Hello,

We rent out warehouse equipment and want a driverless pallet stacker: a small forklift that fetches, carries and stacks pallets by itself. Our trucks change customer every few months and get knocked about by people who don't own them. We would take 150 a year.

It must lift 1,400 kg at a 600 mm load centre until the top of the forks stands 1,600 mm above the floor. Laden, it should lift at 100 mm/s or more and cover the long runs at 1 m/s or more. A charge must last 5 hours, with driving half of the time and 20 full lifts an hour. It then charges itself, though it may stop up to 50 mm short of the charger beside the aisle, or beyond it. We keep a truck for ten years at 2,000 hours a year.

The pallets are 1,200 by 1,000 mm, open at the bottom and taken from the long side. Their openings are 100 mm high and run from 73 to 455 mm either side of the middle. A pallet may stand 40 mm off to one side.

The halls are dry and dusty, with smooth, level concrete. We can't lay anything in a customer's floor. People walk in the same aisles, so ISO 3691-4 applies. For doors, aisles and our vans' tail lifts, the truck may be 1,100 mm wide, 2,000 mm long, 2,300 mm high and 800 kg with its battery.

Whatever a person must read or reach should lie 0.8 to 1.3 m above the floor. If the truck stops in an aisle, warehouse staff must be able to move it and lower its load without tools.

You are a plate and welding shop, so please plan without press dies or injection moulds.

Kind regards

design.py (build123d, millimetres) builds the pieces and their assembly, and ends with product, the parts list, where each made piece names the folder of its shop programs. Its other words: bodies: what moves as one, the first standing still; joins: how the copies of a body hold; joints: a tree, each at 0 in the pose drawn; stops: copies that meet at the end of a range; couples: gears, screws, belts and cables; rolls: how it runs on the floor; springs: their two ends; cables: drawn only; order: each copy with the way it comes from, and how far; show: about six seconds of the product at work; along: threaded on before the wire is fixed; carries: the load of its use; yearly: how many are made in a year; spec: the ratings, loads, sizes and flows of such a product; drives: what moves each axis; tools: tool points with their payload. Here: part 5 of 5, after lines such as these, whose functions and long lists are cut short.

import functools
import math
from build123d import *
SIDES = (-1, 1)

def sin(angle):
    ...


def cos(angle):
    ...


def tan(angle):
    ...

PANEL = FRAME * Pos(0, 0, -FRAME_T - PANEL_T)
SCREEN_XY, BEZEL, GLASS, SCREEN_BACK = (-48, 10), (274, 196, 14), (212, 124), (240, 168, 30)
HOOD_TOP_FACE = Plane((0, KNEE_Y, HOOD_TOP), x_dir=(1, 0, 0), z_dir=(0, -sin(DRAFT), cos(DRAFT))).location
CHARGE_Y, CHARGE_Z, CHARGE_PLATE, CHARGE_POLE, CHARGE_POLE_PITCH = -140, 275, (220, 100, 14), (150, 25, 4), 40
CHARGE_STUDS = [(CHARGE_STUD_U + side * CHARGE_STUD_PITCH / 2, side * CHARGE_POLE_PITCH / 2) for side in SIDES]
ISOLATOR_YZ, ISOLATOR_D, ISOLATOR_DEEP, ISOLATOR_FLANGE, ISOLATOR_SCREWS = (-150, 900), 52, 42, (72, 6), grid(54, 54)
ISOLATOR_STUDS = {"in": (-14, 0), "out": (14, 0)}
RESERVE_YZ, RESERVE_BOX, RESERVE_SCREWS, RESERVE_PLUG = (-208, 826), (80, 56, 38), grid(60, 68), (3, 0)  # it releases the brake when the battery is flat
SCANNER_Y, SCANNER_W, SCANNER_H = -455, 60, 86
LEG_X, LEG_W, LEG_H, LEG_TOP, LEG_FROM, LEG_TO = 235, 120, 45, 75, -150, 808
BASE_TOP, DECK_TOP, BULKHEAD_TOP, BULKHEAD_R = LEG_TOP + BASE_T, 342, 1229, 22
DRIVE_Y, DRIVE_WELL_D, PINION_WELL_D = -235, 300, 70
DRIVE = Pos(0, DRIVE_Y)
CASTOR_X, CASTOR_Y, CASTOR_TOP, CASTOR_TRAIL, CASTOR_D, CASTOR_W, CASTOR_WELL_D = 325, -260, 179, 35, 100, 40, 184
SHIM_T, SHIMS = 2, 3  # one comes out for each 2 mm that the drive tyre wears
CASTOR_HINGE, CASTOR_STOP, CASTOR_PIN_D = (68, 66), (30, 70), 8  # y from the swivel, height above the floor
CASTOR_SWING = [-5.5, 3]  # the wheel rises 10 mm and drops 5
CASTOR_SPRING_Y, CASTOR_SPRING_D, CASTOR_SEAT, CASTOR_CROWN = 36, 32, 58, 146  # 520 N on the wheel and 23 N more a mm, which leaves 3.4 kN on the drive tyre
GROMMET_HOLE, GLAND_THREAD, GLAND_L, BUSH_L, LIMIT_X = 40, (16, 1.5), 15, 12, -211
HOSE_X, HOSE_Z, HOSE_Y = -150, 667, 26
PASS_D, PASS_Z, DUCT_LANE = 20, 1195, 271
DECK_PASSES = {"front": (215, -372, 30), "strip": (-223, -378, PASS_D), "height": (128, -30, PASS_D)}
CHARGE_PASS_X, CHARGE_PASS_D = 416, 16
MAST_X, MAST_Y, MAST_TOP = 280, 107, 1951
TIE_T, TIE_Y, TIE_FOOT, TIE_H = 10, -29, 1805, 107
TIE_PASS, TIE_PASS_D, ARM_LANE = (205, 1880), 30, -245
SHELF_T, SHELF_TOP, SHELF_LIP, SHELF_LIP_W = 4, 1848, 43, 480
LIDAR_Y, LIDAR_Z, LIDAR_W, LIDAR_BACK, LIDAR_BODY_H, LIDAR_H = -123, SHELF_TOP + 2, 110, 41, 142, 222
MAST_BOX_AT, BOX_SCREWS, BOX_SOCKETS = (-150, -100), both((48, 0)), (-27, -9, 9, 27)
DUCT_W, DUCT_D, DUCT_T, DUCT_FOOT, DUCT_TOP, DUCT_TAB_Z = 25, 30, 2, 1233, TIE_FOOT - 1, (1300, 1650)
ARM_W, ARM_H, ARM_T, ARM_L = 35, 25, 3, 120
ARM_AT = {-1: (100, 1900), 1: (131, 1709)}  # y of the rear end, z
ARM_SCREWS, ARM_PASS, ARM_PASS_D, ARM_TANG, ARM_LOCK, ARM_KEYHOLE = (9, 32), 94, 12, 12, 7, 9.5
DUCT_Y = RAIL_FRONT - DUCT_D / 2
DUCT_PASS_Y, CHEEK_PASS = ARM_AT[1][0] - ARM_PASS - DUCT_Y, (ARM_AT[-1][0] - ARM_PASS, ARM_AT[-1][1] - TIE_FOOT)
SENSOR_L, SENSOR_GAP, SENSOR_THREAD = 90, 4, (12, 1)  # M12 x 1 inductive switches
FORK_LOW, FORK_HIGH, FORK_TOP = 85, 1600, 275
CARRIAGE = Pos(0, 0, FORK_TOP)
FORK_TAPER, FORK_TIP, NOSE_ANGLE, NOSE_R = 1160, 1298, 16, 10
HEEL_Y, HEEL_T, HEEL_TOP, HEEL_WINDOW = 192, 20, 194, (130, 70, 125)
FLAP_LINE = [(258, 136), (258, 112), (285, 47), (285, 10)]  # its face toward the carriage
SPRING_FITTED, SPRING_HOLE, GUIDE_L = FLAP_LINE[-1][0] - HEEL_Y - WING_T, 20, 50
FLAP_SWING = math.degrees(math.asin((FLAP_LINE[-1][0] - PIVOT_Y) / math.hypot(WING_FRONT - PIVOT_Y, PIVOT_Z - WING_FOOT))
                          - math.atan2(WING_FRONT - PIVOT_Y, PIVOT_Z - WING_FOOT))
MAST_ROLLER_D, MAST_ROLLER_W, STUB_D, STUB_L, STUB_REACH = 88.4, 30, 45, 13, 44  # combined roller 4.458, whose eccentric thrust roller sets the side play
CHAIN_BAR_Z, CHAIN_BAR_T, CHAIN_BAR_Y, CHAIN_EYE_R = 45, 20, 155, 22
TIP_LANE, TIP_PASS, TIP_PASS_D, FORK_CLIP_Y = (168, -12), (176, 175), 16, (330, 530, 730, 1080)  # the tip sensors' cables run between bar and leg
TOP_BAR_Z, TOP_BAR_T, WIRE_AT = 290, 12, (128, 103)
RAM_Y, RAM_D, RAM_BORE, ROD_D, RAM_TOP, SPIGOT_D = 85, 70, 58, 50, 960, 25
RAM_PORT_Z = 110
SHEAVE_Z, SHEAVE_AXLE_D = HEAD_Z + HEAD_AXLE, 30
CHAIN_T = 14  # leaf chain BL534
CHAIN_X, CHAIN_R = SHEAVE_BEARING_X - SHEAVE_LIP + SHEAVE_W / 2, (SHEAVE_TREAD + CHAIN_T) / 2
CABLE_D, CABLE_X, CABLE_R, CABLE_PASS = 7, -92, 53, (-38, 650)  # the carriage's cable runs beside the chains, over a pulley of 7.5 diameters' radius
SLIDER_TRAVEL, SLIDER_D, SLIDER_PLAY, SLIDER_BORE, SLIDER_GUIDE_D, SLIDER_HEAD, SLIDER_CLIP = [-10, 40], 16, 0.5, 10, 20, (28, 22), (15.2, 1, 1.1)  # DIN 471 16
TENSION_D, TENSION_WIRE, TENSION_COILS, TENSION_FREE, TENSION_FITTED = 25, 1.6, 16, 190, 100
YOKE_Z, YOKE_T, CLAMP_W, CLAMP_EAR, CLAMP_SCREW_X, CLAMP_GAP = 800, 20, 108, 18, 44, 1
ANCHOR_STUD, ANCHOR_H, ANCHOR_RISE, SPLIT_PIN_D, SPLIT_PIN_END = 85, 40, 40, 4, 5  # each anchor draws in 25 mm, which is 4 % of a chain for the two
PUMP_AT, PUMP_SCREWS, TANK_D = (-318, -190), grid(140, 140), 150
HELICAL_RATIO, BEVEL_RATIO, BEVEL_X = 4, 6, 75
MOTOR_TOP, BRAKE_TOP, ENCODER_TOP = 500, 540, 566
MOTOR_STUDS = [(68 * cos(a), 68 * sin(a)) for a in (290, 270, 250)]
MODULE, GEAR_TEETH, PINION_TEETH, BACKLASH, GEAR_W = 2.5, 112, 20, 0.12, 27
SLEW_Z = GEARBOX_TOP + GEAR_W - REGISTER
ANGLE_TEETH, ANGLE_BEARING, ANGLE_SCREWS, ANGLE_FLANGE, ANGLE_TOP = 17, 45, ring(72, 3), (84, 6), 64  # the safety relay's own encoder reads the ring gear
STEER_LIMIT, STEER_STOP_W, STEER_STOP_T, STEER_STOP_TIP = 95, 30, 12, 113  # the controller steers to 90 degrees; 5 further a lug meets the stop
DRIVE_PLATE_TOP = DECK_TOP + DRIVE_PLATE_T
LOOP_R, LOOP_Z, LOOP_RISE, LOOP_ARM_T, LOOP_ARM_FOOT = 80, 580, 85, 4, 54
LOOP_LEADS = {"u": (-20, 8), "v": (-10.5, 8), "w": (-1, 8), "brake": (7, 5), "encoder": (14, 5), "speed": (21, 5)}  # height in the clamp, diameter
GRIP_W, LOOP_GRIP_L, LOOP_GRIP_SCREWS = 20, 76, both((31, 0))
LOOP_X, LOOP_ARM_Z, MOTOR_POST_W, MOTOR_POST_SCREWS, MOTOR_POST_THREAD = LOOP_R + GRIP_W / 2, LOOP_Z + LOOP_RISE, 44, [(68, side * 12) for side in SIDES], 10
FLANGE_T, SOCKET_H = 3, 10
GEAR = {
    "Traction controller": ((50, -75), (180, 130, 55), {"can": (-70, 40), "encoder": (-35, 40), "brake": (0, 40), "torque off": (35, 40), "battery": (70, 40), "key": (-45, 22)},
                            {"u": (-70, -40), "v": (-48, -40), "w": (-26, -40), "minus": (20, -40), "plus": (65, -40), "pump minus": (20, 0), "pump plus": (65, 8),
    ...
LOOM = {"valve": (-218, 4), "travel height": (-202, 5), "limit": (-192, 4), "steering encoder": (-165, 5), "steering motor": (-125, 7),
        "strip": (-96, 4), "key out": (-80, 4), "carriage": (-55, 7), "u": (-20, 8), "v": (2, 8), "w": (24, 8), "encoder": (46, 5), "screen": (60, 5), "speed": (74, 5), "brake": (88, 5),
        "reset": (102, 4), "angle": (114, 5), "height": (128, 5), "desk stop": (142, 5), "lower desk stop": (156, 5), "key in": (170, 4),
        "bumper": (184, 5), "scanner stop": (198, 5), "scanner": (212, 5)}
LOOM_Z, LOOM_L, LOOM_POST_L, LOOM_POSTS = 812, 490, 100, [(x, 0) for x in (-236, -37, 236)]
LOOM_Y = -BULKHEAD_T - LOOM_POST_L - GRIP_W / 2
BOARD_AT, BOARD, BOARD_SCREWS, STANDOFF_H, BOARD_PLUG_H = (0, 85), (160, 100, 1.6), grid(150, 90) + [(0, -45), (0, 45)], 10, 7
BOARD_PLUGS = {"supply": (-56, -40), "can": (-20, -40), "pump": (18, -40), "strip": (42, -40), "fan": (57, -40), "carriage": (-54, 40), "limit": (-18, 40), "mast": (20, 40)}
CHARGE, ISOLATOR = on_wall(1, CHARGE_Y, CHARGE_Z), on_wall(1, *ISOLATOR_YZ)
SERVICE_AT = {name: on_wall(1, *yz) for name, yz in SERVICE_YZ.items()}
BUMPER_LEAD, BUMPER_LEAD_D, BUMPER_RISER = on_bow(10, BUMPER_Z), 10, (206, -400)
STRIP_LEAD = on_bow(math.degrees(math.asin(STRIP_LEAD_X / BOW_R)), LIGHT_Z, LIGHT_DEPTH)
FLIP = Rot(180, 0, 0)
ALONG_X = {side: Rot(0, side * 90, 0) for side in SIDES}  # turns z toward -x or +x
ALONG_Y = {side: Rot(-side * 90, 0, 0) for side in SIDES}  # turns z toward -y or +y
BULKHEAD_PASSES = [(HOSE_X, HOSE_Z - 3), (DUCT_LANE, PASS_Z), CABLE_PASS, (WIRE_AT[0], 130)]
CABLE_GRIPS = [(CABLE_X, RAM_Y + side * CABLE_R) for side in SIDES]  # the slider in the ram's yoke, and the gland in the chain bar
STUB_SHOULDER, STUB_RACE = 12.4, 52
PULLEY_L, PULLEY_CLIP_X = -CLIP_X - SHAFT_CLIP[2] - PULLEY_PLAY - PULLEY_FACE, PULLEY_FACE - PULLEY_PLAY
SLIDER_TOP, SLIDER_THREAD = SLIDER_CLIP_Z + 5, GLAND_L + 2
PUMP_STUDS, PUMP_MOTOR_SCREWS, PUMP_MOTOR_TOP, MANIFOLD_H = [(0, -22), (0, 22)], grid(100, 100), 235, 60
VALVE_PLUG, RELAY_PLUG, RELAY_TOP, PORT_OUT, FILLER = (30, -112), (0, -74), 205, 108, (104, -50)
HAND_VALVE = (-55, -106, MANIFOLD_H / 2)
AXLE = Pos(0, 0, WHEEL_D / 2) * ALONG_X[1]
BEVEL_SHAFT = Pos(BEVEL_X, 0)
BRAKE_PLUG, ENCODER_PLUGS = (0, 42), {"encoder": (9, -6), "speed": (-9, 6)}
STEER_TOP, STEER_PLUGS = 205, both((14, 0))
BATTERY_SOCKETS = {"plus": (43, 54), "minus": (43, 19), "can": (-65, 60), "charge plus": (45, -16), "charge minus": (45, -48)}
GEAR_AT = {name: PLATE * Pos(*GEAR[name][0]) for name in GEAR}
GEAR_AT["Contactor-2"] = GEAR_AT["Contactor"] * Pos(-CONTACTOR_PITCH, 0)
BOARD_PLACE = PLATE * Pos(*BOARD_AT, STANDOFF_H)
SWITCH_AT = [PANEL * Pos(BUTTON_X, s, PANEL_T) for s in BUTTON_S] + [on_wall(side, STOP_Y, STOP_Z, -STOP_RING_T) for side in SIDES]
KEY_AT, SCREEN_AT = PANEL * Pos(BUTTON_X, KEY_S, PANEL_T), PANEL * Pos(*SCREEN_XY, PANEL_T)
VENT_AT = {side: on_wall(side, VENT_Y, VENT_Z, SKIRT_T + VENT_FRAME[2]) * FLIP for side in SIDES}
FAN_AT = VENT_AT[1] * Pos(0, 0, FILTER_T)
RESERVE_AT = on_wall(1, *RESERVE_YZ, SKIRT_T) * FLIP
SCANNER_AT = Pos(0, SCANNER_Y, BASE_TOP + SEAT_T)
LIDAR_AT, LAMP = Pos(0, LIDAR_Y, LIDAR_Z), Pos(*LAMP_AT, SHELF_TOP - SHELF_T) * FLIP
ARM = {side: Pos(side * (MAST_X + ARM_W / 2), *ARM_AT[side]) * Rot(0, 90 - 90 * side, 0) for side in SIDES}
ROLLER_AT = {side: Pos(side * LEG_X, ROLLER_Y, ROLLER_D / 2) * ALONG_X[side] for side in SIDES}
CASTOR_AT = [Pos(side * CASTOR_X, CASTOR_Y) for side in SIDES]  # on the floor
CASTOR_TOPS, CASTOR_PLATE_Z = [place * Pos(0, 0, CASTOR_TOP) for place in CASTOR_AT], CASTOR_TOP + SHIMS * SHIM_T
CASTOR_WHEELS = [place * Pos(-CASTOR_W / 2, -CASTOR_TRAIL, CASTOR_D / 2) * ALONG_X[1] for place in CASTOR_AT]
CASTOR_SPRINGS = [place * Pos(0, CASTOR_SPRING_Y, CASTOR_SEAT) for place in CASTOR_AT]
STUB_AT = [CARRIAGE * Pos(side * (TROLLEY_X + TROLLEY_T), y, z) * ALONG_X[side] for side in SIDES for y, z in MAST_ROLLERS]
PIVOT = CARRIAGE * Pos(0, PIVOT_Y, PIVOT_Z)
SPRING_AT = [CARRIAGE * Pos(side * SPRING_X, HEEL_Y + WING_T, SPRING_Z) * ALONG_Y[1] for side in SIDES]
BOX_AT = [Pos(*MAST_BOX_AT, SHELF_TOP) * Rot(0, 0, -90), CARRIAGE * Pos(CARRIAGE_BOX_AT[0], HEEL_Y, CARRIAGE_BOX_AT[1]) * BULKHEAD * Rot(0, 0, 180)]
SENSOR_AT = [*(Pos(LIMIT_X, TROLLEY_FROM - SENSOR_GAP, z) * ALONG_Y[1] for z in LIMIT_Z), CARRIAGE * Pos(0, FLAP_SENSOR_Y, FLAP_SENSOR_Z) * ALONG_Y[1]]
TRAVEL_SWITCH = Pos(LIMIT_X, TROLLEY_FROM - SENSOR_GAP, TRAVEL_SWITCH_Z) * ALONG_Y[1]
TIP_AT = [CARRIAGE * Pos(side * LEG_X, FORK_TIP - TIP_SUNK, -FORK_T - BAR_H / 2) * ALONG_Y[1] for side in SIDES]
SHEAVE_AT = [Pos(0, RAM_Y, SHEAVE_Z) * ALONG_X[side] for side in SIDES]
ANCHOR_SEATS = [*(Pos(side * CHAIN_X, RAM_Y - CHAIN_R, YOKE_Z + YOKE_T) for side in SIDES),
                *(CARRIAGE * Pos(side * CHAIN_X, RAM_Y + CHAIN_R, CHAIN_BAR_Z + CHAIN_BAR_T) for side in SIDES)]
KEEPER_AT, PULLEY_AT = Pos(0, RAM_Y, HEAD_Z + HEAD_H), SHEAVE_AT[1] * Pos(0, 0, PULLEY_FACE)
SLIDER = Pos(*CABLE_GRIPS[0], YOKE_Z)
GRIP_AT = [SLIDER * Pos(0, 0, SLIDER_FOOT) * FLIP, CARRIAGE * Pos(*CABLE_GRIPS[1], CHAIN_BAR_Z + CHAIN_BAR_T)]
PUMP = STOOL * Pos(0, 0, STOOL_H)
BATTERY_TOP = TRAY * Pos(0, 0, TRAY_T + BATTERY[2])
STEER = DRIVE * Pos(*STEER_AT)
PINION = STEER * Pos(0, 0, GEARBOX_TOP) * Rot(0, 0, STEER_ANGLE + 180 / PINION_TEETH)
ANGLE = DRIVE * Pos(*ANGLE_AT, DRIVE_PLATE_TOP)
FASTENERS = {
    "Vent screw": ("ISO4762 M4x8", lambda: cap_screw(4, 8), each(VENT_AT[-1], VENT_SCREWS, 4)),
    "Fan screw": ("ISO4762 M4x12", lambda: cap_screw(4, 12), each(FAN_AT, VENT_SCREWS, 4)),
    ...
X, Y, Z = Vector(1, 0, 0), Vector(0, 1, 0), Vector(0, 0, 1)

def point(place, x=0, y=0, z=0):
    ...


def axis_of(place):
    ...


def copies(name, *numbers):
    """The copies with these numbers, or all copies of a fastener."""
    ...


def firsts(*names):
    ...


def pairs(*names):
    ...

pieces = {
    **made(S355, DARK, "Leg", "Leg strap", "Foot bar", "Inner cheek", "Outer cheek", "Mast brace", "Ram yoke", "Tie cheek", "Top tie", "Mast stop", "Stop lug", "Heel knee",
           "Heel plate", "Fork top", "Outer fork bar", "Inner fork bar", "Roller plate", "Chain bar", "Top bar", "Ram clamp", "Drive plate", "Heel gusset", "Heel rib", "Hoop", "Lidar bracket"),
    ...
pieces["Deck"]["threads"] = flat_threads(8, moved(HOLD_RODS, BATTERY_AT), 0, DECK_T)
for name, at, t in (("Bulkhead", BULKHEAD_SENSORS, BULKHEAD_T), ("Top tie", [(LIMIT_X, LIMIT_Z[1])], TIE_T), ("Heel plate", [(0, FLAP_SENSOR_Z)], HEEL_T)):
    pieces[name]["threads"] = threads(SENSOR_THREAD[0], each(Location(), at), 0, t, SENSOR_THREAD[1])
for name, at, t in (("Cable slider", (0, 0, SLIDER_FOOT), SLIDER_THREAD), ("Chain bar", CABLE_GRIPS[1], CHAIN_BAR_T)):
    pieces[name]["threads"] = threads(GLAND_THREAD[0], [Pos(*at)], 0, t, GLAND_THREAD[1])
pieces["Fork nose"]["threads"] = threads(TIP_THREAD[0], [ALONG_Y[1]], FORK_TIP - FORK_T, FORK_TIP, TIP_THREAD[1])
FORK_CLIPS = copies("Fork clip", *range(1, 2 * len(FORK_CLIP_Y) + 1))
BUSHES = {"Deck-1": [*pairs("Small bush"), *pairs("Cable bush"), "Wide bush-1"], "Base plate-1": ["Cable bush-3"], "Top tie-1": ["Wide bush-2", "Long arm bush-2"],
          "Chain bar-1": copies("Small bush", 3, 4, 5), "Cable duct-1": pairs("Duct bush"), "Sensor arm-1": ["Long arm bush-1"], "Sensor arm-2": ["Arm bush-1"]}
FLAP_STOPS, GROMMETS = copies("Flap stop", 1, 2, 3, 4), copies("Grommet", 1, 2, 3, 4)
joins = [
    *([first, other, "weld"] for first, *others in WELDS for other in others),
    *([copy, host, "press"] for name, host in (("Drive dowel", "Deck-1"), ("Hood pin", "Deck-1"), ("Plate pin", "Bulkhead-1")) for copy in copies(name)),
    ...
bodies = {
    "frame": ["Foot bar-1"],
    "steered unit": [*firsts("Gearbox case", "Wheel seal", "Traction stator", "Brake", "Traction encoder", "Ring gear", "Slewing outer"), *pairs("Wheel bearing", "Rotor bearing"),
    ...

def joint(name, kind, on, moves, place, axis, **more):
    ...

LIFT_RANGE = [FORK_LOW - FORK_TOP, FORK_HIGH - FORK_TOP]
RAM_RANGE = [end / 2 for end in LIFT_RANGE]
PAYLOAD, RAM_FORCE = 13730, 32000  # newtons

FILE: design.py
joints = [
    joint("steering", "hinge", "frame", "steered unit", DRIVE * Pos(0, 0, SLEW_Z + 17), Z, range=[-STEER_LIMIT, STEER_LIMIT]),
    joint("traction", "hinge", "steered unit", "drive wheel", DRIVE * AXLE * Pos(0, 0, 40), X),
    joint("lift", "slide", "frame", "carriage", CARRIAGE * Pos(0, MAST_Y, 170), Z, range=LIFT_RANGE),
    joint("ram", "slide", "frame", "ram", Pos(0, RAM_Y, RAM_TOP), Z, range=RAM_RANGE),
    joint("flap", "hinge", "carriage", "flap", PIVOT, X, range=[-FLAP_SWING, 0]),
    joint("lidar", "hinge", "frame", "lidar head", LIDAR_AT * Pos(0, 0, LIDAR_BODY_H + 10), Z),
    joint("bevel shaft", "hinge", "steered unit", "bevel shaft", DRIVE * BEVEL_SHAFT * Pos(0, 0, 210), Z),
    joint("traction rotor", "hinge", "steered unit", "traction rotor", DRIVE * Pos(0, 0, 400), Z),
    joint("steering pinion", "hinge", "frame", "steering pinion", STEER * Pos(0, 0, DECK_TOP), Z),
    joint("angle pinion", "hinge", "frame", "angle pinion", ANGLE, Z),
    joint("cable slider", "slide", "frame", "cable slider", SLIDER * Pos(0, 0, YOKE_T / 2), Z, range=SLIDER_TRAVEL, holds_by="load"),  # the cable holds it against its spring
    *(joint(f"sheave {k}", "hinge", "ram", f"sheave {k}", place * Pos(0, 0, CHAIN_X), X) for k, place in enumerate(SHEAVE_AT, 1)),
    joint("cable pulley", "hinge", "ram", "cable pulley", PULLEY_AT * Pos(0, 0, PULLEY_L / 2), X),
    *(joint(f"mast roller {k}", "hinge", "carriage", f"mast roller {k}", place * Pos(0, 0, STUB_SHOULDER + MAST_ROLLER_W / 2), X) for k, place in enumerate(STUB_AT, 1)),
    *(joint(f"load roller {k}", "hinge", "frame", f"load roller {k}", place, X) for k, place in enumerate(ROLLER_AT.values(), 1)),
    *(joint(f"castor {k}", "hinge", "frame", f"castor {k}", place * Pos(0, 0, -20), Z) for k, place in enumerate(CASTOR_TOPS, 1)),
    *(joint(f"castor arm {k}", "hinge", f"castor {k}", f"castor arm {k}", place * Pos(0, *CASTOR_HINGE), X, range=CASTOR_SWING) for k, place in enumerate(CASTOR_AT, 1)),
    *(joint(f"castor wheel {k}", "hinge", f"castor arm {k}", f"castor wheel {k}", place * Pos(0, 0, CASTOR_W / 2), X) for k, place in enumerate(CASTOR_WHEELS, 1)),
]
couples = [
    {"follows": "bevel shaft", "drive": "traction", "ratio": BEVEL_RATIO, "between": ["Bevel shaft-1", "Wheel shaft-1"], "unit": True},
    {"follows": "traction rotor", "drive": "bevel shaft", "ratio": -HELICAL_RATIO, "between": ["Traction rotor-1", "Bevel shaft-1"], "unit": True},
    {"follows": "steering pinion", "drive": "steering", "ratio": -GEAR_TEETH / PINION_TEETH, "between": ["Pinion-1", "Ring gear-1"]},
    {"follows": "angle pinion", "drive": "steering", "ratio": -GEAR_TEETH / ANGLE_TEETH, "between": ["Angle pinion-1", "Ring gear-1"]},
    # the chains double the ram's travel; sheaves and pulley are idlers under them
    {"follows": "lift", "drive": "ram", "ratio": 2, "cable": True},
    *({"follows": f"mast roller {k}", "drive": "lift", "between": [f"Mast roller-{k}", "Left upright-1" if k < 3 else "Right upright-1"], "friction": True} for k in (1, 2, 3, 4)),
]


def put(what, way=None, travel=60):
    step = {"put": [what] if isinstance(what, str) else list(what)}
    return step if way is None else {**step, "from": way, "travel": travel}


def fit(name, *numbers, travel=45, sign=1, then=None):
    """Steps that put fasteners in along their own axes, with a further move where that is short; those that lie alike share a step."""
    ways = {}
    for copy in copies(name, *numbers):
        way = axis_of(FASTENERS[name][2][int(copy.rpartition("-")[2]) - 1]) * sign
        ways.setdefault(tuple(round(v, 5) + 0.0 for v in way), []).append(copy)
    return [{"put": names, "path": [Vector(way) * travel, then]} if then else put(names, way, travel) for way, names in ways.items()]


def group(name, steps, way, travel):
    """What is built aside, and the step that puts it in."""
    return [{"group": name, "steps": steps}, put("@" + name, way, travel)]


def from_sides(name, travel, sign=1):
    return [put(f"{name}-{k}", X * side * sign, travel) for k, side in enumerate(SIDES, 1)]


def load_roller_steps(k, out):
    near, far = 2 * k - 1, 2 * k
    return [*group(f"load roller {k}", [
        put(f"Load roller-{k}"), put([f"Roller bearing outer-{far}", f"Roller bearing inner-{far}"], -out, 30), put(f"Roller spacer-{far}", -out, 50),
        put([f"Roller bearing outer-{near}", f"Roller bearing inner-{near}"], out, 30), put(f"Roller spacer-{near}", out, 50)], Z, 90),
        put(f"Roller axle-{k}", out, 130), *fit("Axle screw", k)]


def castor_steps(k):
    return group(f"castor {k}", [put([f"Castor {part}-{k}" for part in ("top", "fork", "arm", "spring", "hub", "tyre")]),
                                 *(put(f"Castor shim-{SHIMS * (k - 1) + n + 1}", Z, 20) for n in range(SHIMS))], -Z, 200)


def anchor_steps(k):
    return [*group(f"anchor {k}", [put(f"Chain anchor-{k}"), *fit("Anchor lock nut", k, travel=70, sign=-1)], Z, 55), *fit("Anchor nut", k, travel=35), *fit("Split pin", k, travel=28)]


def rod_steps(k):
    return group(f"rod {k}", [put(f"Battery rod-{k}"), *fit("Rod lock nut", k, travel=25, sign=-1)], Z, 20)


def sheave_steps(k, out):
    return [put(f"Sheave spacer-{k}", out, 70),
            *group(f"sheave {k}", [put(f"Sheave-{k}"), put([f"Sheave bearing outer-{k}", f"Sheave bearing inner-{k}"], out, 35), put(f"Bore clip-{k}", out, 10)], out, 70),
            put(f"Shaft clip-{k}", out, 40)]


def fork_steps(k):
    return group(f"fork {k}", [put(f"Fork top-{k}"), put([f"Outer fork bar-{k}", f"Inner fork bar-{k}"], -Z), put(f"Fork nose-{k}", -Z)], Y, 60)


DESK_UP = axis_of(PANEL)
order = [
    # the chassis and mast, welded in a jig
    put("Foot bar-1"), *from_sides("Leg", 60), put(pairs("Leg strap"), -Z, 20), put(pairs("Inner cheek", "Outer cheek"), Y), put("Base plate-1", Z), put("Bulkhead-1", Z),
    put(pairs("Web"), -Y, 460), put("Steering stop-1", Z), *from_sides("Castor plate", 260), put("Deck-1", -Y, 460),
    *group("skirt", [put("Skirt-1"), *(put(f"Vent frame-{k}", axis_of(VENT_AT[side]), 30) for k, side in enumerate(SIDES, 1))], -Y, 520),
    put(pairs("Mast brace"), Y), put("Ram yoke-1", Y, 120),
    put(firsts("Left upright", "Right upright"), Y), put(pairs("Tie cheek"), -Y), put("Top tie-1", -Y),
    *fit("Drive dowel"), *fit("Hood pin"), *fit("Plate pin"), put(GROMMETS, -Y, 20),
    put(BUSHES["Deck-1"], Z, 900), put("Cable bush-3", Z, 20), put(BUSHES["Top tie-1"], Y, 20),
    # running gear
    put(firsts("Bumper rail", "Bumper"), -Y, 540), *fit("Bumper screw", travel=20), put(firsts("Charging plate", "Minus pole", "Plus pole"), axis_of(CHARGE), 30), *fit("Charging screw", travel=20),
    *load_roller_steps(1, -X), *load_roller_steps(2, X),
    *castor_steps(1), *castor_steps(2), *fit("Castor screw", travel=25),
    *group("scanner", [put("Scanner seat-1"), put(firsts("Scanner body", "Scanner window", "Scanner cap"), Z), *fit("Scanner screw")], -Y, 110), *fit("Seat screw", travel=90),
    *group("drive", [
        put([*firsts("Gearbox case", "Wheel shaft", "Wheel seal", "Bevel shaft", "Traction stator", "Traction rotor", "Brake", "Traction encoder"), *pairs("Wheel bearing", "Rotor bearing")]),
        put(firsts("Drive rim", "Drive tyre"), -X, 160), *fit("Wheel screw"), *group("ring gear", [put("Ring gear-1"), *fit("Steering lug")], Z, 310), *fit("Gearbox screw"),
        put(firsts("Slewing outer", "Slewing inner"), Z, 280), *fit("Outer race screw"), put("Drive plate-1", Z, 250), *fit("Inner race screw"),
        *group("steering motor", [put(firsts("Steering motor", "Steering shaft")), put("Key-1", Plane(PINION).x_dir, 20)], Z, 90), *fit("Steering screw"),
        put("Pinion-1", -Z, 40), put("Pinion washer-1", -Z, 20), *fit("Pinion screw"),
        put(firsts("Angle encoder", "Angle pinion"), Z, 80), *fit("Angle screw"),
        put("Motor post-1", Z), *fit("Motor post screw"), put("Loop clamp-1", Z, 90), *fit("Loop clamp screw", 1, 2)], Z, 1250), *fit("Drive screw"),
    # lift
    put("Height encoder-1", Z), *fit("Encoder screw"), put([*pairs("Inductive switch"), "Travel switch-1"], Y, 100), *fit("Sensor nut", 1, 2, 4, travel=80),
    *group("cable slider", [put("Cable slider-1"), put("Cable gland-1", -Z, 20), put("Slider spring-1", Z, 140)], -Z, 40), put("Slider clip-1", Z, 10),
    {"put": firsts("Ram barrel", "Ram rod"), "path": [Z * 25, Y * 200]}, put("Ram clamp-1", Y), *fit("Clamp screw"), *anchor_steps(1), *anchor_steps(2),
    *group("carriage", [
        put("Heel plate-1"), *fork_steps(1), *fork_steps(2), put(pairs("Roller plate", "Heel lug"), -Y), put(firsts("Chain bar", "Top bar"), -Y, 160), put(pairs("Heel rib"), -Y, 160),
        put(copies("Heel gusset", 1, 2, 3, 4) + FLAP_STOPS, Y), put(pairs("Heel knee"), Y), put("Hoop-1", Z, 220), *from_sides("Stop lug", 20),
        *from_sides("Wing", 40), put(pairs("Pivot block"), Z, 30),
        # the stubs are welded in bare; their rollers go on when the carriage has been coated
        *(put(f"{name}-{k}", axis_of(place), 40) for name in ("Roller stub", "Mast roller") for k, place in enumerate(STUB_AT, 1)),
        put([*BUSHES["Chain bar-1"], "Cable gland-2"], Z, 20), put(FORK_CLIPS, -Z),
        put("Junction box-2", -Y, 40), *fit("Box screw", 3, 4), *anchor_steps(3), *anchor_steps(4), put("Wire eye-1", -Z, 20),
        put("Inductive switch-3", Y, 100), *fit("Sensor nut", 3, travel=60), put(pairs("Tip sensor"), Y), *fit("Tip nut", travel=50, then=-Z * 60),
        *fit("Spring guide", travel=60), put(pairs("Flap spring"), Y, 70),
        *group("flap", [put("Flap-1"), put(pairs("Flap ear"), -Y, 20)], Y, 80), *fit("Pivot pin")], Z, 1750),
    *from_sides("Mast stop", 80, -1), *fit("Stop screw", travel=24, then=Z * 130),
    *group("ram head", [put("Ram head-1"), put("Sheave axle-1", -X, 130), *fit("Head set screw", 1), *sheave_steps(1, -X), *sheave_steps(2, X),
                        put("Cable pulley-1", -X, 40), put("Shaft clip-3", -X, 10)], Z, 40), *fit("Head set screw", 2),
    put("Chain keeper-1", Z, 100), *fit("Keeper screw"),  # once the chains and the cable lie on their wheels
    # mast fittings
    *group("duct", [put("Cable duct-1"), put(pairs("Duct tab"), X, 20), put("Duct bush-1", -Z, 15), put("Duct bush-2", Z, 15)], -Y, 40), *fit("Duct screw"),
    *from_sides("Sensor arm", 30), *fit("Arm screw"),
    *({"put": BUSHES[f"Sensor arm-{k}"], "path": [X * side * 14, -Y * 40]} for k, side in enumerate(SIDES, 1)), put(pairs("Arm sensor"), -Y, 20), *fit("Arm sensor screw"),
    *group("band", [
        put("Band-1"), put("Shelf-1", Y, 170),
        *group("lidar", [put(firsts("Lidar body", "Lidar neck", "Lidar head", "Lidar lens")), put("Lidar bracket-1", Y, 20), *fit("Lidar screw")], Z, 70),
        *fit("Bracket screw", travel=18), *fit("Bracket nut"), put(firsts("Lamp base", "Lamp dome"), -Z), *fit("Lamp screw"), put("Junction box-1", Z), *fit("Box screw", 1, 2)], -Y, 60),
    *fit("Shelf screw", travel=30), *fit("Shelf nut", travel=20, then=-Z * 100),
    # supply and control gear
    put("Speaker-1", axis_of(VENT_AT[-1]), 30), *fit("Vent screw", then=-Y * 450),
    *group("fan", [put("Fan-1"), put("Fan filter-1", -axis_of(FAN_AT), 20)], axis_of(FAN_AT), 30), *fit("Fan screw", then=-Y * 450),
    *(step for k in (3, 4) for step in (put(f"Stop ring-{k - 2}", axis_of(SWITCH_AT[k - 1]), 20), put([f"Button body-{k}", f"Button head-{k}"], axis_of(SWITCH_AT[k - 1])))),
    *(put(f"{name}-1", axis_of(place)) for name, place in SERVICE_AT.items()), *fit("Switch nut", 4, 5, 6, 7, 8, travel=60, then=-Y * 450),
    put(firsts("Isolator", "Isolator knob"), axis_of(ISOLATOR), 70), *fit("Isolator screw", travel=20),
    put("Reserve battery-1", axis_of(RESERVE_AT), 30), *fit("Reserve screw", then=-Y * 450),
    put(copies("Rubber mount", 1, 2, 3, 4), Z, 20),
    {"group": "pump", "steps": [put(firsts("Pump manifold", "Pump motor", "Oil tank")), *fit("Pump motor screw", travel=200), put(pairs("Pump leg"), -Z, 280), *fit("Pump screw", travel=300)]},
    {"put": ["@pump"], "path": [Z * 25, -Y * 420]}, *fit("Stool screw", travel=900),
    put("Battery tray-1", Z, 100), *fit("Tray screw"), *rod_steps(2), put("Battery-1", -Y, 420), *rod_steps(1), put("Battery clamp-1", Z, 40), *fit("Battery nut"),
    *group("loop arm", [put("Loop arm-1"), put("Loop clamp-2", -X, 20), *fit("Loop clamp screw", 3, 4)], Z, 600), *fit("Loop arm screw"),
    {"group": "electrical plate", "steps": [put("Electrical plate-1"), put([*firsts(*GEAR), "Contactor-2"], -Y), *fit("Unit screw"), put(pairs("Bus bar"), -Y), *fit("Bus screw"),
                                            put(copies("Standoff", *range(1, len(BOARD_SCREWS) + 1)), -Y, 20), put("Interface board-1", -Y), *fit("Board screw")]},
    {"put": ["@electrical plate"], "path": [-Y * 20, Z * 420]}, *fit("Plate screw", travel=480),
    *fit("Loom post"), put("Loom clamp-1", -Y), *fit("Loom screw"),
    # hood
    {"group": "hood", "steps": [
        put("Hood-1"), put(pairs("Hood plug"), axis_of(HOOD_TOP_FACE), 15), put(copies("Hood block", *range(1, 7)), Y), put("Panel frame-1", -DESK_UP, 600),
        *group("light", [put("Light channel-1"), put("Light strip-1", -Y, 80)], Y, 480),
        *group("control panel", [put("Control panel-1"), put(firsts("Screen", "Screen glass"), DESK_UP), *fit("Screen screw"), put("Key switch-1", DESK_UP),
                                 *(put([f"Button body-{k}", f"Button head-{k}"], DESK_UP) for k in (1, 2)), *fit("Switch nut", 1, 2, 3, travel=60)], -DESK_UP, 700),
        *fit("Panel screw", travel=600)]},
    {"put": ["@hood"], "path": [Z * 14, -Y * 520]}, *fit("Hood screw"),
]


def plug(place, reach, body="frame"):
    """A socket that looks along the z of a place, and the first corner of its lead."""
    return [(*point(place, z=z), body) for z in (0, reach)]


def socket(unit, name, lane, aside=0):
    """A socket or stud on the electrical plate, and the corner of its lead at y = -lane."""
    if unit == "Interface board":
        x, y, z = point(BOARD_PLACE, *BOARD_PLUGS[name], BOARD[2] + BOARD_PLUG_H)
    else:
        _, (_, _, t), sockets, studs = GEAR[unit.partition("-")[0]]
        x, y, z = point(GEAR_AT[unit], *{**sockets, **studs}[name], t + SOCKET_H)
    return [(x + aside, y, z), (x + aside, -lane, z)]


def cable(d, start, way, end, finish="black rubber", bend=3.3):
    """Straight runs from socket to socket; each corner is (x, y, z) or (x, y, z, body) and is bent at so many diameters."""
    corners = [*start, *way, *end[::-1]]
    at, on = [Vector(*c[:3]) for c in corners], [(*c, "frame")[3] for c in corners]
    runs = [(b - a).normalized() for a, b in zip(at, at[1:])]
    through = [[on[0], at[0], runs[0]]]
    for corner, body, before, after in zip(at[1:], on[1:], runs, runs[1:]):
        back = bend * d * tan(before.get_angle(after) / 2)
        through += [[body, corner - before * back, before], [body, corner + after * back, after]] if back > 0.5 else [[body, corner, after]]
    return {"d": d, "finish": finish, "through": [*through, [on[-1], at[-1], runs[-1]]]}


def patch(d, one, other, lane, finish="black rubber"):
    return cable(d, socket(*one, lane), [], socket(*other, lane), finish)


def tied(name, below=32):
    """Down through a lead's place in the clamp rail."""
    return [(LOOM[name][0], LOOM_Y, LOOM_Z + z) for z in (30, -below)]


def service_loop(name, up):
    """From the clamp rail, slack in a lead to the hood, so that the hood can be drawn off far enough to pull the plug."""
    way = tied(name, below=80)
    return [*way, (*up, way[-1][2])]


def motor_lead(name, terminal, corners, way, end, finish="black rubber"):
    """Up from a terminal and round some corners to the clamp on the motor, once round the steering axis, and from the loop arm's clamp through the clamp rail."""
    (level, d), steered = LOOP_LEADS[name], "steered unit"
    low, high, jaw = LOOP_Z + level, LOOP_ARM_Z + level, GRIP_W / 2
    first = cable(d, plug(DRIVE * Pos(*terminal), low - terminal[2], steered), [(x, DRIVE_Y + y, low, steered) for x, y in corners], [(LOOP_R, DRIVE_Y + jaw, low, steered)], finish)
    turn = [[steered if a < 90 else "frame", (LOOP_R * cos(a), DRIVE_Y + LOOP_R * sin(a), low + LOOP_RISE * (a - 15) / 330), (-sin(a), cos(a), LOOP_RISE / LOOP_R / math.radians(330))]
            for a in (60, 180, 240, 300)]
    rise = [(LOOP_R, DRIVE_Y + y, high) for y in (-jaw, 72 - 2 * level)]
    last = cable(d, rise, way, end, finish)
    return {**first, "through": first["through"] + turn + last["through"]}


def through_deck(name, x, y, top):
    return [(DECK_PASSES[name][0] + x, DECK_PASSES[name][1] + y, z) for z in (DECK_TOP - 45, top)]


def up_the_duct(y, x, z):
    """Out through the bulkhead, up the duct at y off its middle, and through the top tie at x, z off the middle of its hole."""
    lane = DUCT_Y + y
    return [(DUCT_LANE + x, -70, PASS_Z), (DUCT_LANE + x, lane, PASS_Z), (DUCT_LANE, lane, DUCT_FOOT + 20), (DUCT_LANE, lane, DUCT_TAB_Z[1] + 15), *into_band(lane, x, z)]


def into_band(y, x, z):
    lane = MAST_X - TIE_T - 7
    return [(lane, y, ARM_AT[1][1]), (lane, y, TIE_FOOT + 10), (lane, y - 16, TIE_FOOT + 54), (TIE_PASS[0] + x, y - 22, TIE_PASS[1] + z)]


def box_socket(k, number, reach):
    body = ("frame", "carriage")[k]
    return plug(BOX_AT[k] * Pos(BOX_SOCKETS[number], -25 - SOCKET_H, 15) * ALONG_Y[-1], reach, body)


def box_trunk(k, reach):
    return plug(BOX_AT[k] * Pos(0, 25 + SOCKET_H, 15) * ALONG_Y[1], reach, ("frame", "carriage")[k])


def tail(place, length, reach, body="frame"):
    """The plug at the back of a switch or sensor."""
    return plug(place * Pos(0, 0, -length) * FLIP, reach, body)


def on_carriage(*points):
    return [(x, y, FORK_TOP + z, "carriage") for x, y, z in points]


def tip_way(side, up_to):
    (lane, z), (x, y) = TIP_LANE, TIP_PASS
    return on_carriage((side * lane, FORK_TAPER - 40, z), (side * lane, y, z), (side * lane, y, 10), (side * x, y, CHAIN_BAR_Z - 8), (side * x, y, up_to))


def lift_chain(side):
    x, top = side * CHAIN_X, ANCHOR_RISE + ANCHOR_H
    return {"d": CHAIN_T, "finish": "blackened steel", "through": [
        ["frame", point(ANCHOR_SEATS[0], CHAIN_X + x, 0, top), Z],
        *(["ram", (x, RAM_Y - CHAIN_R * cos(a), SHEAVE_Z + CHAIN_R * sin(a)), (0, sin(a), cos(a))] for a in range(0, 181, 45)),
        ["carriage", point(ANCHOR_SEATS[2], CHAIN_X + x, 0, top), -Z]]}


def carriage_cable(start, way):
    """Through the clamp rail and the bulkhead, in a slack loop up into the slider, over the pulley to the chain bar's gland, and up through that bar to the junction box."""
    (x, z), (_, y), slider = CABLE_PASS, CABLE_GRIPS[0], "cable slider"
    loop = [(x, -60, z), (x, y, z), (x, y, SLACK_Z), (CABLE_X, y, SLACK_Z, slider)]
    rise = cable(CABLE_D, start, [*way, *tied("carriage"), *loop], [(*point(SLIDER, z=SLIDER_TOP), slider)])
    drop = cable(CABLE_D, plug(GRIP_AT[1] * FLIP, 55, "carriage"), [], box_trunk(1, 80))
    over = [["ram", (CABLE_X, RAM_Y - CABLE_R * cos(a), SHEAVE_Z + CABLE_R * sin(a)), (0, sin(a), cos(a))] for a in range(0, 181, 45)]
    return {**rise, "through": rise["through"] + over + drop["through"]}


def battery_pole(name, reach):
    return plug(BATTERY_TOP * Pos(*BATTERY_SOCKETS[name], 20), reach)


def isolator_stud(name, reach):
    return tail(ISOLATOR * Pos(*ISOLATOR_STUDS[name]), ISOLATOR_DEEP + 18, reach)


def service_tail(name, x, y, reach):
    return tail(SERVICE_AT[name] * Pos(x, y), STEM, reach)


def arm_plug(side):
    return plug(Pos(0, 0, 2) * ARM[side] * Pos(0, ARM_TANG - ARM_L) * ALONG_Y[1], ARM_L - ARM_TANG - ARM_PASS)


CONTROLLER, STEERER, IO, RELAY = "Traction controller", "Steering driver", "Interface board", "Safety relay"
PLUS, SERVO, DATA, SAFE = "#b5231d rubber", "#d9731c rubber", "#3c8a4a rubber", "#d8b021 rubber"
STEM, SLACK_Z = 52, 540
SCANNER_PLUGS = [SCANNER_AT * Pos(x, SCANNER_W / 2 + SOCKET_H, 28) * ALONG_Y[1] for x in (-9, 9)]

# Supply rails
#   power, 25.6 V: battery, 250 A and 400 A for 30 s > 350 A plug > isolator on the wall > 250 A fuse > two 250 A contactors in series > traction controller,
#       in 50 mm2 and 20 x 3 copper. Driving while lifting takes 204 A, and all peaks together 313 A for seconds. Controller > pump motor, 125 A in 25 mm2.
#       The charging plate feeds the battery's own port with 60 A; it is dead until the battery finds a charger.
#   steering, 25.6 V, 10 A and 30 A peak: the controller's plus bar > 30 A fuse > steering driver > the controller's minus bar, 4 mm2.
#   control, 24 V 8 A: 15 A fuse > key switch > converter > the controller's minus bar, 2.5 mm2.
#       From the converter, two cores each: computer 40 W, router with screen, lidar and scanner 56 W, safety relay 30 W, interface board 70 W;
#       and the release button, 29 W while the truck is pushed and the board's outputs are off, and otherwise 3 W for the reserve battery's charger.
#   precharge, 25.6 V 2 A: key switch > the controller's key input, which fills the capacitors of both drivers; the contactors close only when it reports them full.
#   logic, 3.3 V 0.1 A: the converter on the interface board.
# Drivers and inputs
#   traction motor, 150 A peak: controller U, V, W, 3 x 16 mm2; its safety encoder: one A/B pair to the controller, the other to the safety relay, both with their inverses,
#       so that each knows the direction and finds a broken lead
#   spring brake, 1.2 A: the controller's brake output, through two contacts of the safety relay and the resting contacts of the release button
#   steering motor and its absolute encoder: steering driver; angle encoder on the ring gear: safety relay
#   pump start relay, light strip, fan, warning lamp: MOSFET outputs of the interface board; the lowering valve likewise, through a contact of the safety relay.
#       The valve is shut when the height encoder stands still while lowering, so that forks which have landed leave the chains no slack.
#   mast limit switches, arm sensors and flap switch: inputs of the interface board, all but the lower switch through the two junction boxes; travel switch: safety relay
#   fork tip sensors: the carriage's cable ends at the safety relay, which pulses their test inputs and passes all three signals on to the board
#   height encoder, speaker: computer; CAN: computer > interface board, computer > safety relay, and computer > steering driver > traction controller > battery
#   screen, lidar, scanner: Ethernet and supply from the router
# Stops
#   emergency stop, by the four buttons or the bumper: the safety relay drops both contactors, takes the torque off both drivers and opens the leads of brake and
#       lowering valve. It reads each contactor's mirror contact, and stays off if one has welded. The key's sprung position resets it; the computer runs on.
#   protective stop, by the scanner or a fork tip: the controller brakes on its motor while the safety relay watches the speed fall, then torque and brake go off.
#       The contactors stay in, and the truck drives on by itself 2 s after the way is clear.
# Speeds, which the safety relay watches with its own two encoders and the travel switch; it picks the scanner's field by them, and stops the truck if one is passed
#   1.5 m/s, and 1.2 laden: only hood first, with the forks under 390 mm, steered 10 degrees or less
#   0.7 m/s: the same, steered up to 30 degrees
#   creep, 0.3 m/s at the fastest corner: forks first, forks raised, in tighter turns, at the charger, and on any fault of these inputs.
#       With 1,400 kg at full height that is 0.04 m/s2 sideways, where a roller lifts at 0.98.
# By hand, from the far wall
#   service socket: takes a pendant with a three-position enabling switch. Plugged in, it locks the computer out and, while enabled, drives, steers and lifts at creep
#       past bumper, scanner and fork tips; the stop buttons still act.
#   release button: while held, it puts the brake on the converter's 24 V, or if the battery is flat on the reserve battery, which hangs behind the feed diodes,
#       or on an outside 24 V from the socket, and tells the safety relay,
#       which keeps the torque off.
#   lowering pull: its cable opens the power pack's hand valve, without any supply.
cables = [
    cable(13, battery_pole("plus", 45), [], isolator_stud("in", 42), PLUS, 3),
    cable(13, isolator_stud("out", 40), [], socket("Main fuse", "in", 76), PLUS, 3),
    cable(13, battery_pole("minus", 32), [], socket(CONTROLLER, "minus", 141), bend=3),
    cable(13, socket("Main fuse", "out", 125), [], socket("Contactor", "in", 125), PLUS, 3),
    cable(10, plug(PUMP * Pos(*PUMP_STUDS[0], PUMP_MOTOR_TOP + 14), 47), [], socket(CONTROLLER, "pump plus", 205), PLUS),
    cable(10, plug(PUMP * Pos(*PUMP_STUDS[1], PUMP_MOTOR_TOP + 14), 41), [], socket(CONTROLLER, "pump minus", 168)),
    *(cable(10, battery_pole(name, 44), [(CHARGE_PASS_X, CHARGE_Y + u, point(BATTERY_TOP, z=64)[2])], [(CHARGE_PASS_X, CHARGE_Y + u, CHARGE_Z + v + 7)], finish)
      for name, (u, v), finish in zip(("charge minus", "charge plus"), CHARGE_STUDS, ("black rubber", PLUS))),
    *(motor_lead(phase, (*stud, MOTOR_TOP + 16), [(LOOP_R, stud[1])], tied(phase)[1:], socket(CONTROLLER, phase, -LOOM_Y), SERVO) for phase, stud in zip("uvw", MOTOR_STUDS)),
    motor_lead("encoder", (*ENCODER_PLUGS["encoder"], ENCODER_TOP + SOCKET_H), [(45, -50), (LOOP_R, -50)], tied("encoder")[::-1], socket(CONTROLLER, "encoder", 130), DATA),
    cable(7, plug(STEER * Pos(*STEER_PLUGS[1], DRIVE_PLATE_TOP + STEER_TOP + SOCKET_H), 120), tied("steering motor")[1:], socket(STEERER, "motor", -LOOM_Y), SERVO),
    cable(5, plug(STEER * Pos(*STEER_PLUGS[0], DRIVE_PLATE_TOP + STEER_TOP + SOCKET_H), 120), tied("steering encoder")[1:], socket(STEERER, "encoder", -LOOM_Y), DATA),
    patch(5, (CONTROLLER, "steering plus"), ("Steering fuse", "in"), 100, PLUS),
    patch(5, ("Steering fuse", "out"), (STEERER, "plus"), 100, PLUS),
    patch(5, (STEERER, "minus"), (CONTROLLER, "steering minus"), 118),
    # control supply
    cable(4, socket("Main fuse", "key", 117), [(173, -144, 915), *service_loop("key in", (160, -186))], tail(KEY_AT * Pos(3, 1.5), STEM, 33), PLUS),
    cable(4, socket("Converter", "plus", 165), service_loop("key out", (18, -185)), tail(KEY_AT * Pos(-3, 1.5), STEM, 28), PLUS),
    patch(4, ("Converter", "plus out"), (CONTROLLER, "key"), 128, PLUS),
    patch(4, ("Converter", "minus"), (CONTROLLER, "control minus"), 108),
    patch(5, ("Converter", "computer"), ("Computer", "supply"), 108),
    cable(5, socket("Converter", "relay", 118), [(-43, -150, 1017)], socket(RELAY, "supply", 98)),
    patch(5, ("Converter", "board"), (IO, "supply"), 116),
    patch(5, ("Converter", "router"), ("Router", "supply"), 123),
    # data
    patch(5, ("Computer", "can"), (STEERER, "can in"), 108, DATA),
    patch(5, (STEERER, "can out"), (CONTROLLER, "can"), 108, DATA),
    cable(5, socket(CONTROLLER, "battery", 125), [(202, -169, 896)], battery_pole("can", 25), DATA),
    patch(5, ("Computer", "board"), (IO, "can"), 108, DATA),
    patch(5, ("Computer", "relay"), (RELAY, "can"), 110, DATA),
    patch(5, ("Computer", "router"), ("Router", "computer"), 134, DATA),
    cable(5, socket("Router", "screen", 140), [(75, -195, 965), *service_loop("screen", (21, -271))], tail(SCREEN_AT * Pos(80, -40), SCREEN_BACK[2] + SOCKET_H, 56), DATA),
    cable(7, socket("Router", "lidar", 100), up_the_duct(-8, 5, -5) + [(TIE_PASS[0] + 5, LIDAR_Y + 48, TIE_PASS[1] - 5)],
          plug(LIDAR_AT * Pos(LIDAR_W / 2 + SOCKET_H, 30, 16) * ALONG_X[1], 40), DATA),
    cable(5, socket("Router", "scanner", 160), [*tied("scanner"), *through_deck("front", 7, -4, 765)[::-1], (DECK_PASSES["front"][0], -397, 126)], plug(SCANNER_PLUGS[1], 18), DATA),
    cable(5, socket("Computer", "height", 133), [(161, -128, 1015), *tied("height"), (WIRE_AT[0], DECK_PASSES["height"][1], 694)],
          plug(Pos(WIRE_AT[0], WIRE_AT[1] - 32 - SOCKET_H, BULKHEAD_PASSES[-1][1]) * ALONG_Y[-1], WIRE_AT[1] - 32 - SOCKET_H - DECK_PASSES["height"][1]), DATA),
    cable(4, socket("Computer", "speaker", 112), [(-366, -112, 1030)], plug(VENT_AT[-1] * Pos(0, 0, 34 + SOCKET_H), 20)),
    # stop circuit: what the safety relay switches
    patch(4, (RELAY, "coil 1"), ("Contactor", "coil"), 100, SAFE),
    patch(4, (RELAY, "coil 2"), ("Contactor-2", "coil"), 100, SAFE),
    patch(4, (RELAY, "traction off"), (CONTROLLER, "torque off"), 100, SAFE),
    patch(4, (RELAY, "steering off"), (STEERER, "torque off"), 96, SAFE),
    patch(5, (CONTROLLER, "brake"), (RELAY, "brake in"), 100),
    cable(5, socket(RELAY, "brake out", 169), [], service_tail("Release button", 4, 4, 30)),
    motor_lead("brake", (*BRAKE_PLUG, BRAKE_TOP + SOCKET_H), [(46, -40), (LOOP_R, -40)], tied("brake")[::-1], service_tail("Release button", -4, -4, 61)),
    cable(4, socket(IO, "pump", 108, 3), [], socket(RELAY, "valve in", 108)),
    cable(4, socket(RELAY, "valve out", 123), [(-72, -196, 1019), *tied("valve"), (-240, -300, 770)], plug(PUMP * Pos(*VALVE_PLUG, MANIFOLD_H), 70)),
    # and what it reads
    patch(4, (RELAY, "mirror 1"), ("Contactor", "mirror"), 108, SAFE),
    patch(4, (RELAY, "mirror 2"), ("Contactor-2", "mirror"), 108, SAFE),
    motor_lead("speed", (*ENCODER_PLUGS["speed"], ENCODER_TOP + SOCKET_H), [(24, -48), (LOOP_R, -48)], [*tied("speed")[::-1], (69, -238, 935)], socket(RELAY, "speed", 183), SAFE),
    cable(5, socket(RELAY, "angle", 121), [(129, -153, 956), *tied("angle")], plug(ANGLE * Pos(0, 0, ANGLE_TOP + SOCKET_H), 100), SAFE),
    cable(5, socket(RELAY, "travel height", 146), [(-148, -158, 990), *tied("travel height"), (LIMIT_X, -75, 660)], tail(TRAVEL_SWITCH, SENSOR_L, 36), SAFE),
    cable(4, socket(RELAY, "reset", 104), [(130, -113, 961), *service_loop("reset", (118, -185))], tail(KEY_AT * Pos(0, -3.5), STEM, 20), SAFE),
    cable(5, socket(RELAY, "left stop", 174), [(-376, -120, 1061)], tail(SWITCH_AT[2], STEM, 20), SAFE),

    cable(5, socket(RELAY, "right stop", 114), [(376, -120, 1025)], tail(SWITCH_AT[3], STEM, 20), SAFE),
    cable(5, socket(RELAY, "desk stop", 168), service_loop("desk stop", (139, -215)), tail(SWITCH_AT[0], STEM, 35), SAFE),
    cable(5, socket(RELAY, "lower desk stop", 104), [(156, -105, 1014), *service_loop("lower desk stop", (149, -271))], tail(SWITCH_AT[1], STEM, 50), SAFE),
    cable(5, socket(RELAY, "bumper", 109), [*tied("bumper"), *through_deck("front", 0, 7, 751)[::-1], (DECK_PASSES["front"][0], -365, 118), (*BUMPER_RISER, BASE_TOP + 20)],
          tail(BUMPER_LEAD, 0, 42), SAFE),
    cable(5, socket(RELAY, "scanner", 150), [(205, -160, 950), *tied("scanner stop"), *through_deck("front", -7, -4, 740)[::-1], (DECK_PASSES["front"][0] - 14, -391, 133)],
          plug(SCANNER_PLUGS[0], 24), SAFE),
    carriage_cable(socket(RELAY, "carriage", 111), [(0, -170, 993)]),
    cable(4, tail(SENSOR_AT[2], SENSOR_L, 24, "carriage"), on_carriage((0, 140, 110), (-40, HEEL_Y - 15, 176)), box_socket(1, 0, 16)),
    cable(4, tail(TIP_AT[0], 54, 20, "carriage"), tip_way(-1, 176), box_socket(1, 2, 16)),
    cable(4, tail(TIP_AT[1], 54, 20, "carriage"), tip_way(1, 186), box_socket(1, 1, 26)),
    # by hand
    cable(6, socket(RELAY, "pendant", 142), [], service_tail("Service socket", 3, 2, 38), SAFE),
    cable(4, service_tail("Service socket", -4, -3, 18), [], service_tail("Release button", 4, -4, 18), PLUS),
    cable(4, socket("Converter", "release", 215), [], service_tail("Release button", -4, 4, 50), PLUS),
    cable(4, plug(RESERVE_AT * Pos(*RESERVE_PLUG, RESERVE_BOX[2] + SOCKET_H), 17), [], service_tail("Release button", 0, -8, 17), PLUS),
    cable(5, service_tail("Lowering pull", 0, 0, 40), [(280, -350, 790), (-280, -350, 740)], plug(PUMP * Pos(*HAND_VALVE) * ALONG_Y[-1], 50), bend=8),
    # outputs and inputs of the interface board
    patch(5, (RELAY, "board"), (IO, "carriage"), 182),
    cable(4, socket(IO, "pump", 140, -3), [], plug(PUMP * Pos(*RELAY_PLUG, RELAY_TOP), 140)),
    cable(4, socket(IO, "strip", 78), [(-82, -79, 940), *service_loop("strip", DECK_PASSES["strip"][:2])], tail(STRIP_LEAD, 0, 46)),
    cable(4, socket(IO, "fan", 144), [(359, -188, 1000), (360, -195, 830)], plug(FAN_AT * Pos(0, -60 - SOCKET_H, 14) * ALONG_Y[-1], 30)),
    cable(4, socket(IO, "limit", 91), [(-154, -89, 928), *tied("limit"), (LIMIT_X, -55, 700)], tail(SENSOR_AT[0], SENSOR_L, 16)),
    cable(7, socket(IO, "mast", 96), up_the_duct(0, -5, 0) + [(TIE_PASS[0] - 5, -62, TIE_PASS[1]), (-50, -62, TIE_PASS[1] - 10)], box_trunk(0, 24)),
    cable(4, tail(SENSOR_AT[1], SENSOR_L, 34), [], box_socket(0, 0, 39)),
    cable(4, arm_plug(-1), [(ARM_LANE, y, ARM_AT[-1][1] + 2) for y in (CHEEK_PASS[0], MAST_BOX_AT[1] - BOX_SOCKETS[1])], box_socket(0, 1, 60)),
    cable(4, arm_plug(1), [*into_band(DUCT_Y + 7, 2, 9), (TIE_PASS[0] + 2, -47, TIE_PASS[1] + 9), (-260, -47, TIE_PASS[1] + 5)], box_socket(0, 2, 75)),
    cable(4, tail(LAMP, SHELF_T + SOCKET_H, 35), [(100, -70, SHELF_TOP + 45), (-140, -70, SHELF_TOP + 45), (-215, MAST_BOX_AT[1] - BOX_SOCKETS[3], SHELF_TOP + 45)], box_socket(0, 3, 30)),
    # pressure hose DN 6, 225 bar, least bend 40 mm; the height encoder's wire; the two leaf chains, drawn as round cords
    cable(12, plug(PUMP * Pos(PORT_OUT, 0, MANIFOLD_H / 2) * ALONG_X[1], HOSE_X - PUMP_AT[0] - PORT_OUT), [(HOSE_X, HOSE_Y, HOSE_Z)],
          plug(Pos(-34, HOSE_Y, RAM_PORT_Z) * ALONG_X[-1], -HOSE_X - 34), bend=3.8),
    *(lift_chain(side) for side in SIDES),
    {"d": 1, "finish": "steel", "through": [["frame", (*WIRE_AT, LEG_TOP + 76), Z], ["carriage", (*WIRE_AT, FORK_TOP + TOP_BAR_Z - 16), Z]]},
]

product = {
    "name": "Autonomous pallet stacker 1.4 t",
    "yearly": 150,
    "pieces": pieces,
    "bodies": bodies,
    "joins": joins,
    "joints": joints,
    "couples": couples,
    "stops": [{"joint": "lift", "at": LIFT_RANGE[0], "between": ["Roller plate-1", "Leg-1"]},
              {"joint": "lift", "at": LIFT_RANGE[1], "between": ["Stop lug-1", "Mast stop-1"]},
              *({"joint": "cable slider", "at": end, "between": [copy, "Ram yoke-1"]} for end, copy in zip(SLIDER_TRAVEL, firsts("Slider clip", "Cable slider"))),
              *({"joint": "ram", "at": end, "between": ["Ram rod-1", "Ram barrel-1"]} for end in RAM_RANGE),
              *({"joint": "steering", "at": side * STEER_LIMIT, "between": [f"Steering lug-{k}", "Steering stop-1"]} for k, side in enumerate(SIDES, 1)),
              *({"joint": f"castor arm {k}", "at": end, "between": [f"Castor arm-{k}", f"Castor fork-{k}"]} for k in (1, 2) for end in CASTOR_SWING),
              {"joint": "flap", "at": 0, "between": ["Flap ear-1", "Wing-1"]},
              {"joint": "flap", "at": -FLAP_SWING, "between": ["Flap-1", "Wing-1"]}],
    "springs": [*({"copy": f"Flap spring-{k}", "from": ["carriage", point(place)], "to": ["flap", point(place, z=SPRING_FITTED)]} for k, place in enumerate(SPRING_AT, 1)),
                {"copy": "Slider spring-1", "from": ["frame", point(SLIDER)], "to": ["cable slider", point(SLIDER, z=-TENSION_FITTED)]},
                *({"copy": f"Castor spring-{k}", "from": [f"castor {k}", point(place, z=CASTOR_CROWN - CASTOR_SEAT)], "to": [f"castor arm {k}", point(place)]}
                  for k, place in enumerate(CASTOR_SPRINGS, 1))],
    "rolls": {"along": [0, -1, 0], "driven_by": "traction",
              "wheels": [["traction", "Drive tyre-1"], *([f"load roller {k}", f"Load roller-{k}"] for k in (1, 2)), *([f"castor wheel {k}", f"Castor tyre-{k}"] for k in (1, 2))]},
    "drives": [
        # 4 N m at 3,000 rpm through 24:1; three times that for seconds
        {"joint": "traction", "by": ["Traction stator-1", "Traction rotor-1"], "rated": 90, "peak": 270, "speed": 750, "brake": True},
        # 0.64 N m through 40:1 and 112:20
        {"joint": "steering", "by": ["Steering motor-1", "Steering shaft-1"], "rated": 120, "peak": 240, "speed": 60},
        # 165 bar on the 50 mm plunger, 190 at the relief valve; the chains halve it. Its brake is the pump's check valve, which holds without power
        {"joint": "ram", "by": ["Ram barrel-1", "Ram rod-1"], "rated": RAM_FORCE, "peak": 35800, "speed": 58, "brake": True},
        {"joint": "lidar", "by": ["Lidar neck-1", "Lidar head-1"], "rated": 0.05, "peak": 0.1, "speed": 2880},
    ],
    "tools": [{"on": "Fork top-1", "at": [0, FLAP_LINE[-1][0] + 600, FORK_TOP], "payload_kg": 1400}],
    "carries": [{"on": pairs("Fork top"), "newtons": PAYLOAD}],
    "cables": cables,
    "order": order,
    "show": [{"move": {"ram": RAM_RANGE[0], "lidar": 360}, "seconds": 0.8},
             {"move": {"traction": -300, "lidar": 720}, "seconds": 1.2},
             {"move": {"flap": -FLAP_SWING, "lidar": 900}, "seconds": 0.3},
             {"move": {"ram": RAM_RANGE[1], "lidar": 1620}, "seconds": 2},
             {"move": {"traction": 0, "flap": 0, "lidar": 1980}, "seconds": 1},
             {"move": {"ram": 0, "steering": 60, "lidar": 2520}, "seconds": 1.5},
             {"move": {"steering": 0, "lidar": 2880}, "seconds": 0.7}],
    "spec": {"grams": 686000,
             "volts": 24, "run_hours": 5,
             "work": [{"drive": "ram", "by": "fluid", "out": "lift", "travel": FORK_HIGH - FORK_LOW, "newtons": PAYLOAD, "rated": RAM_FORCE}]},
}
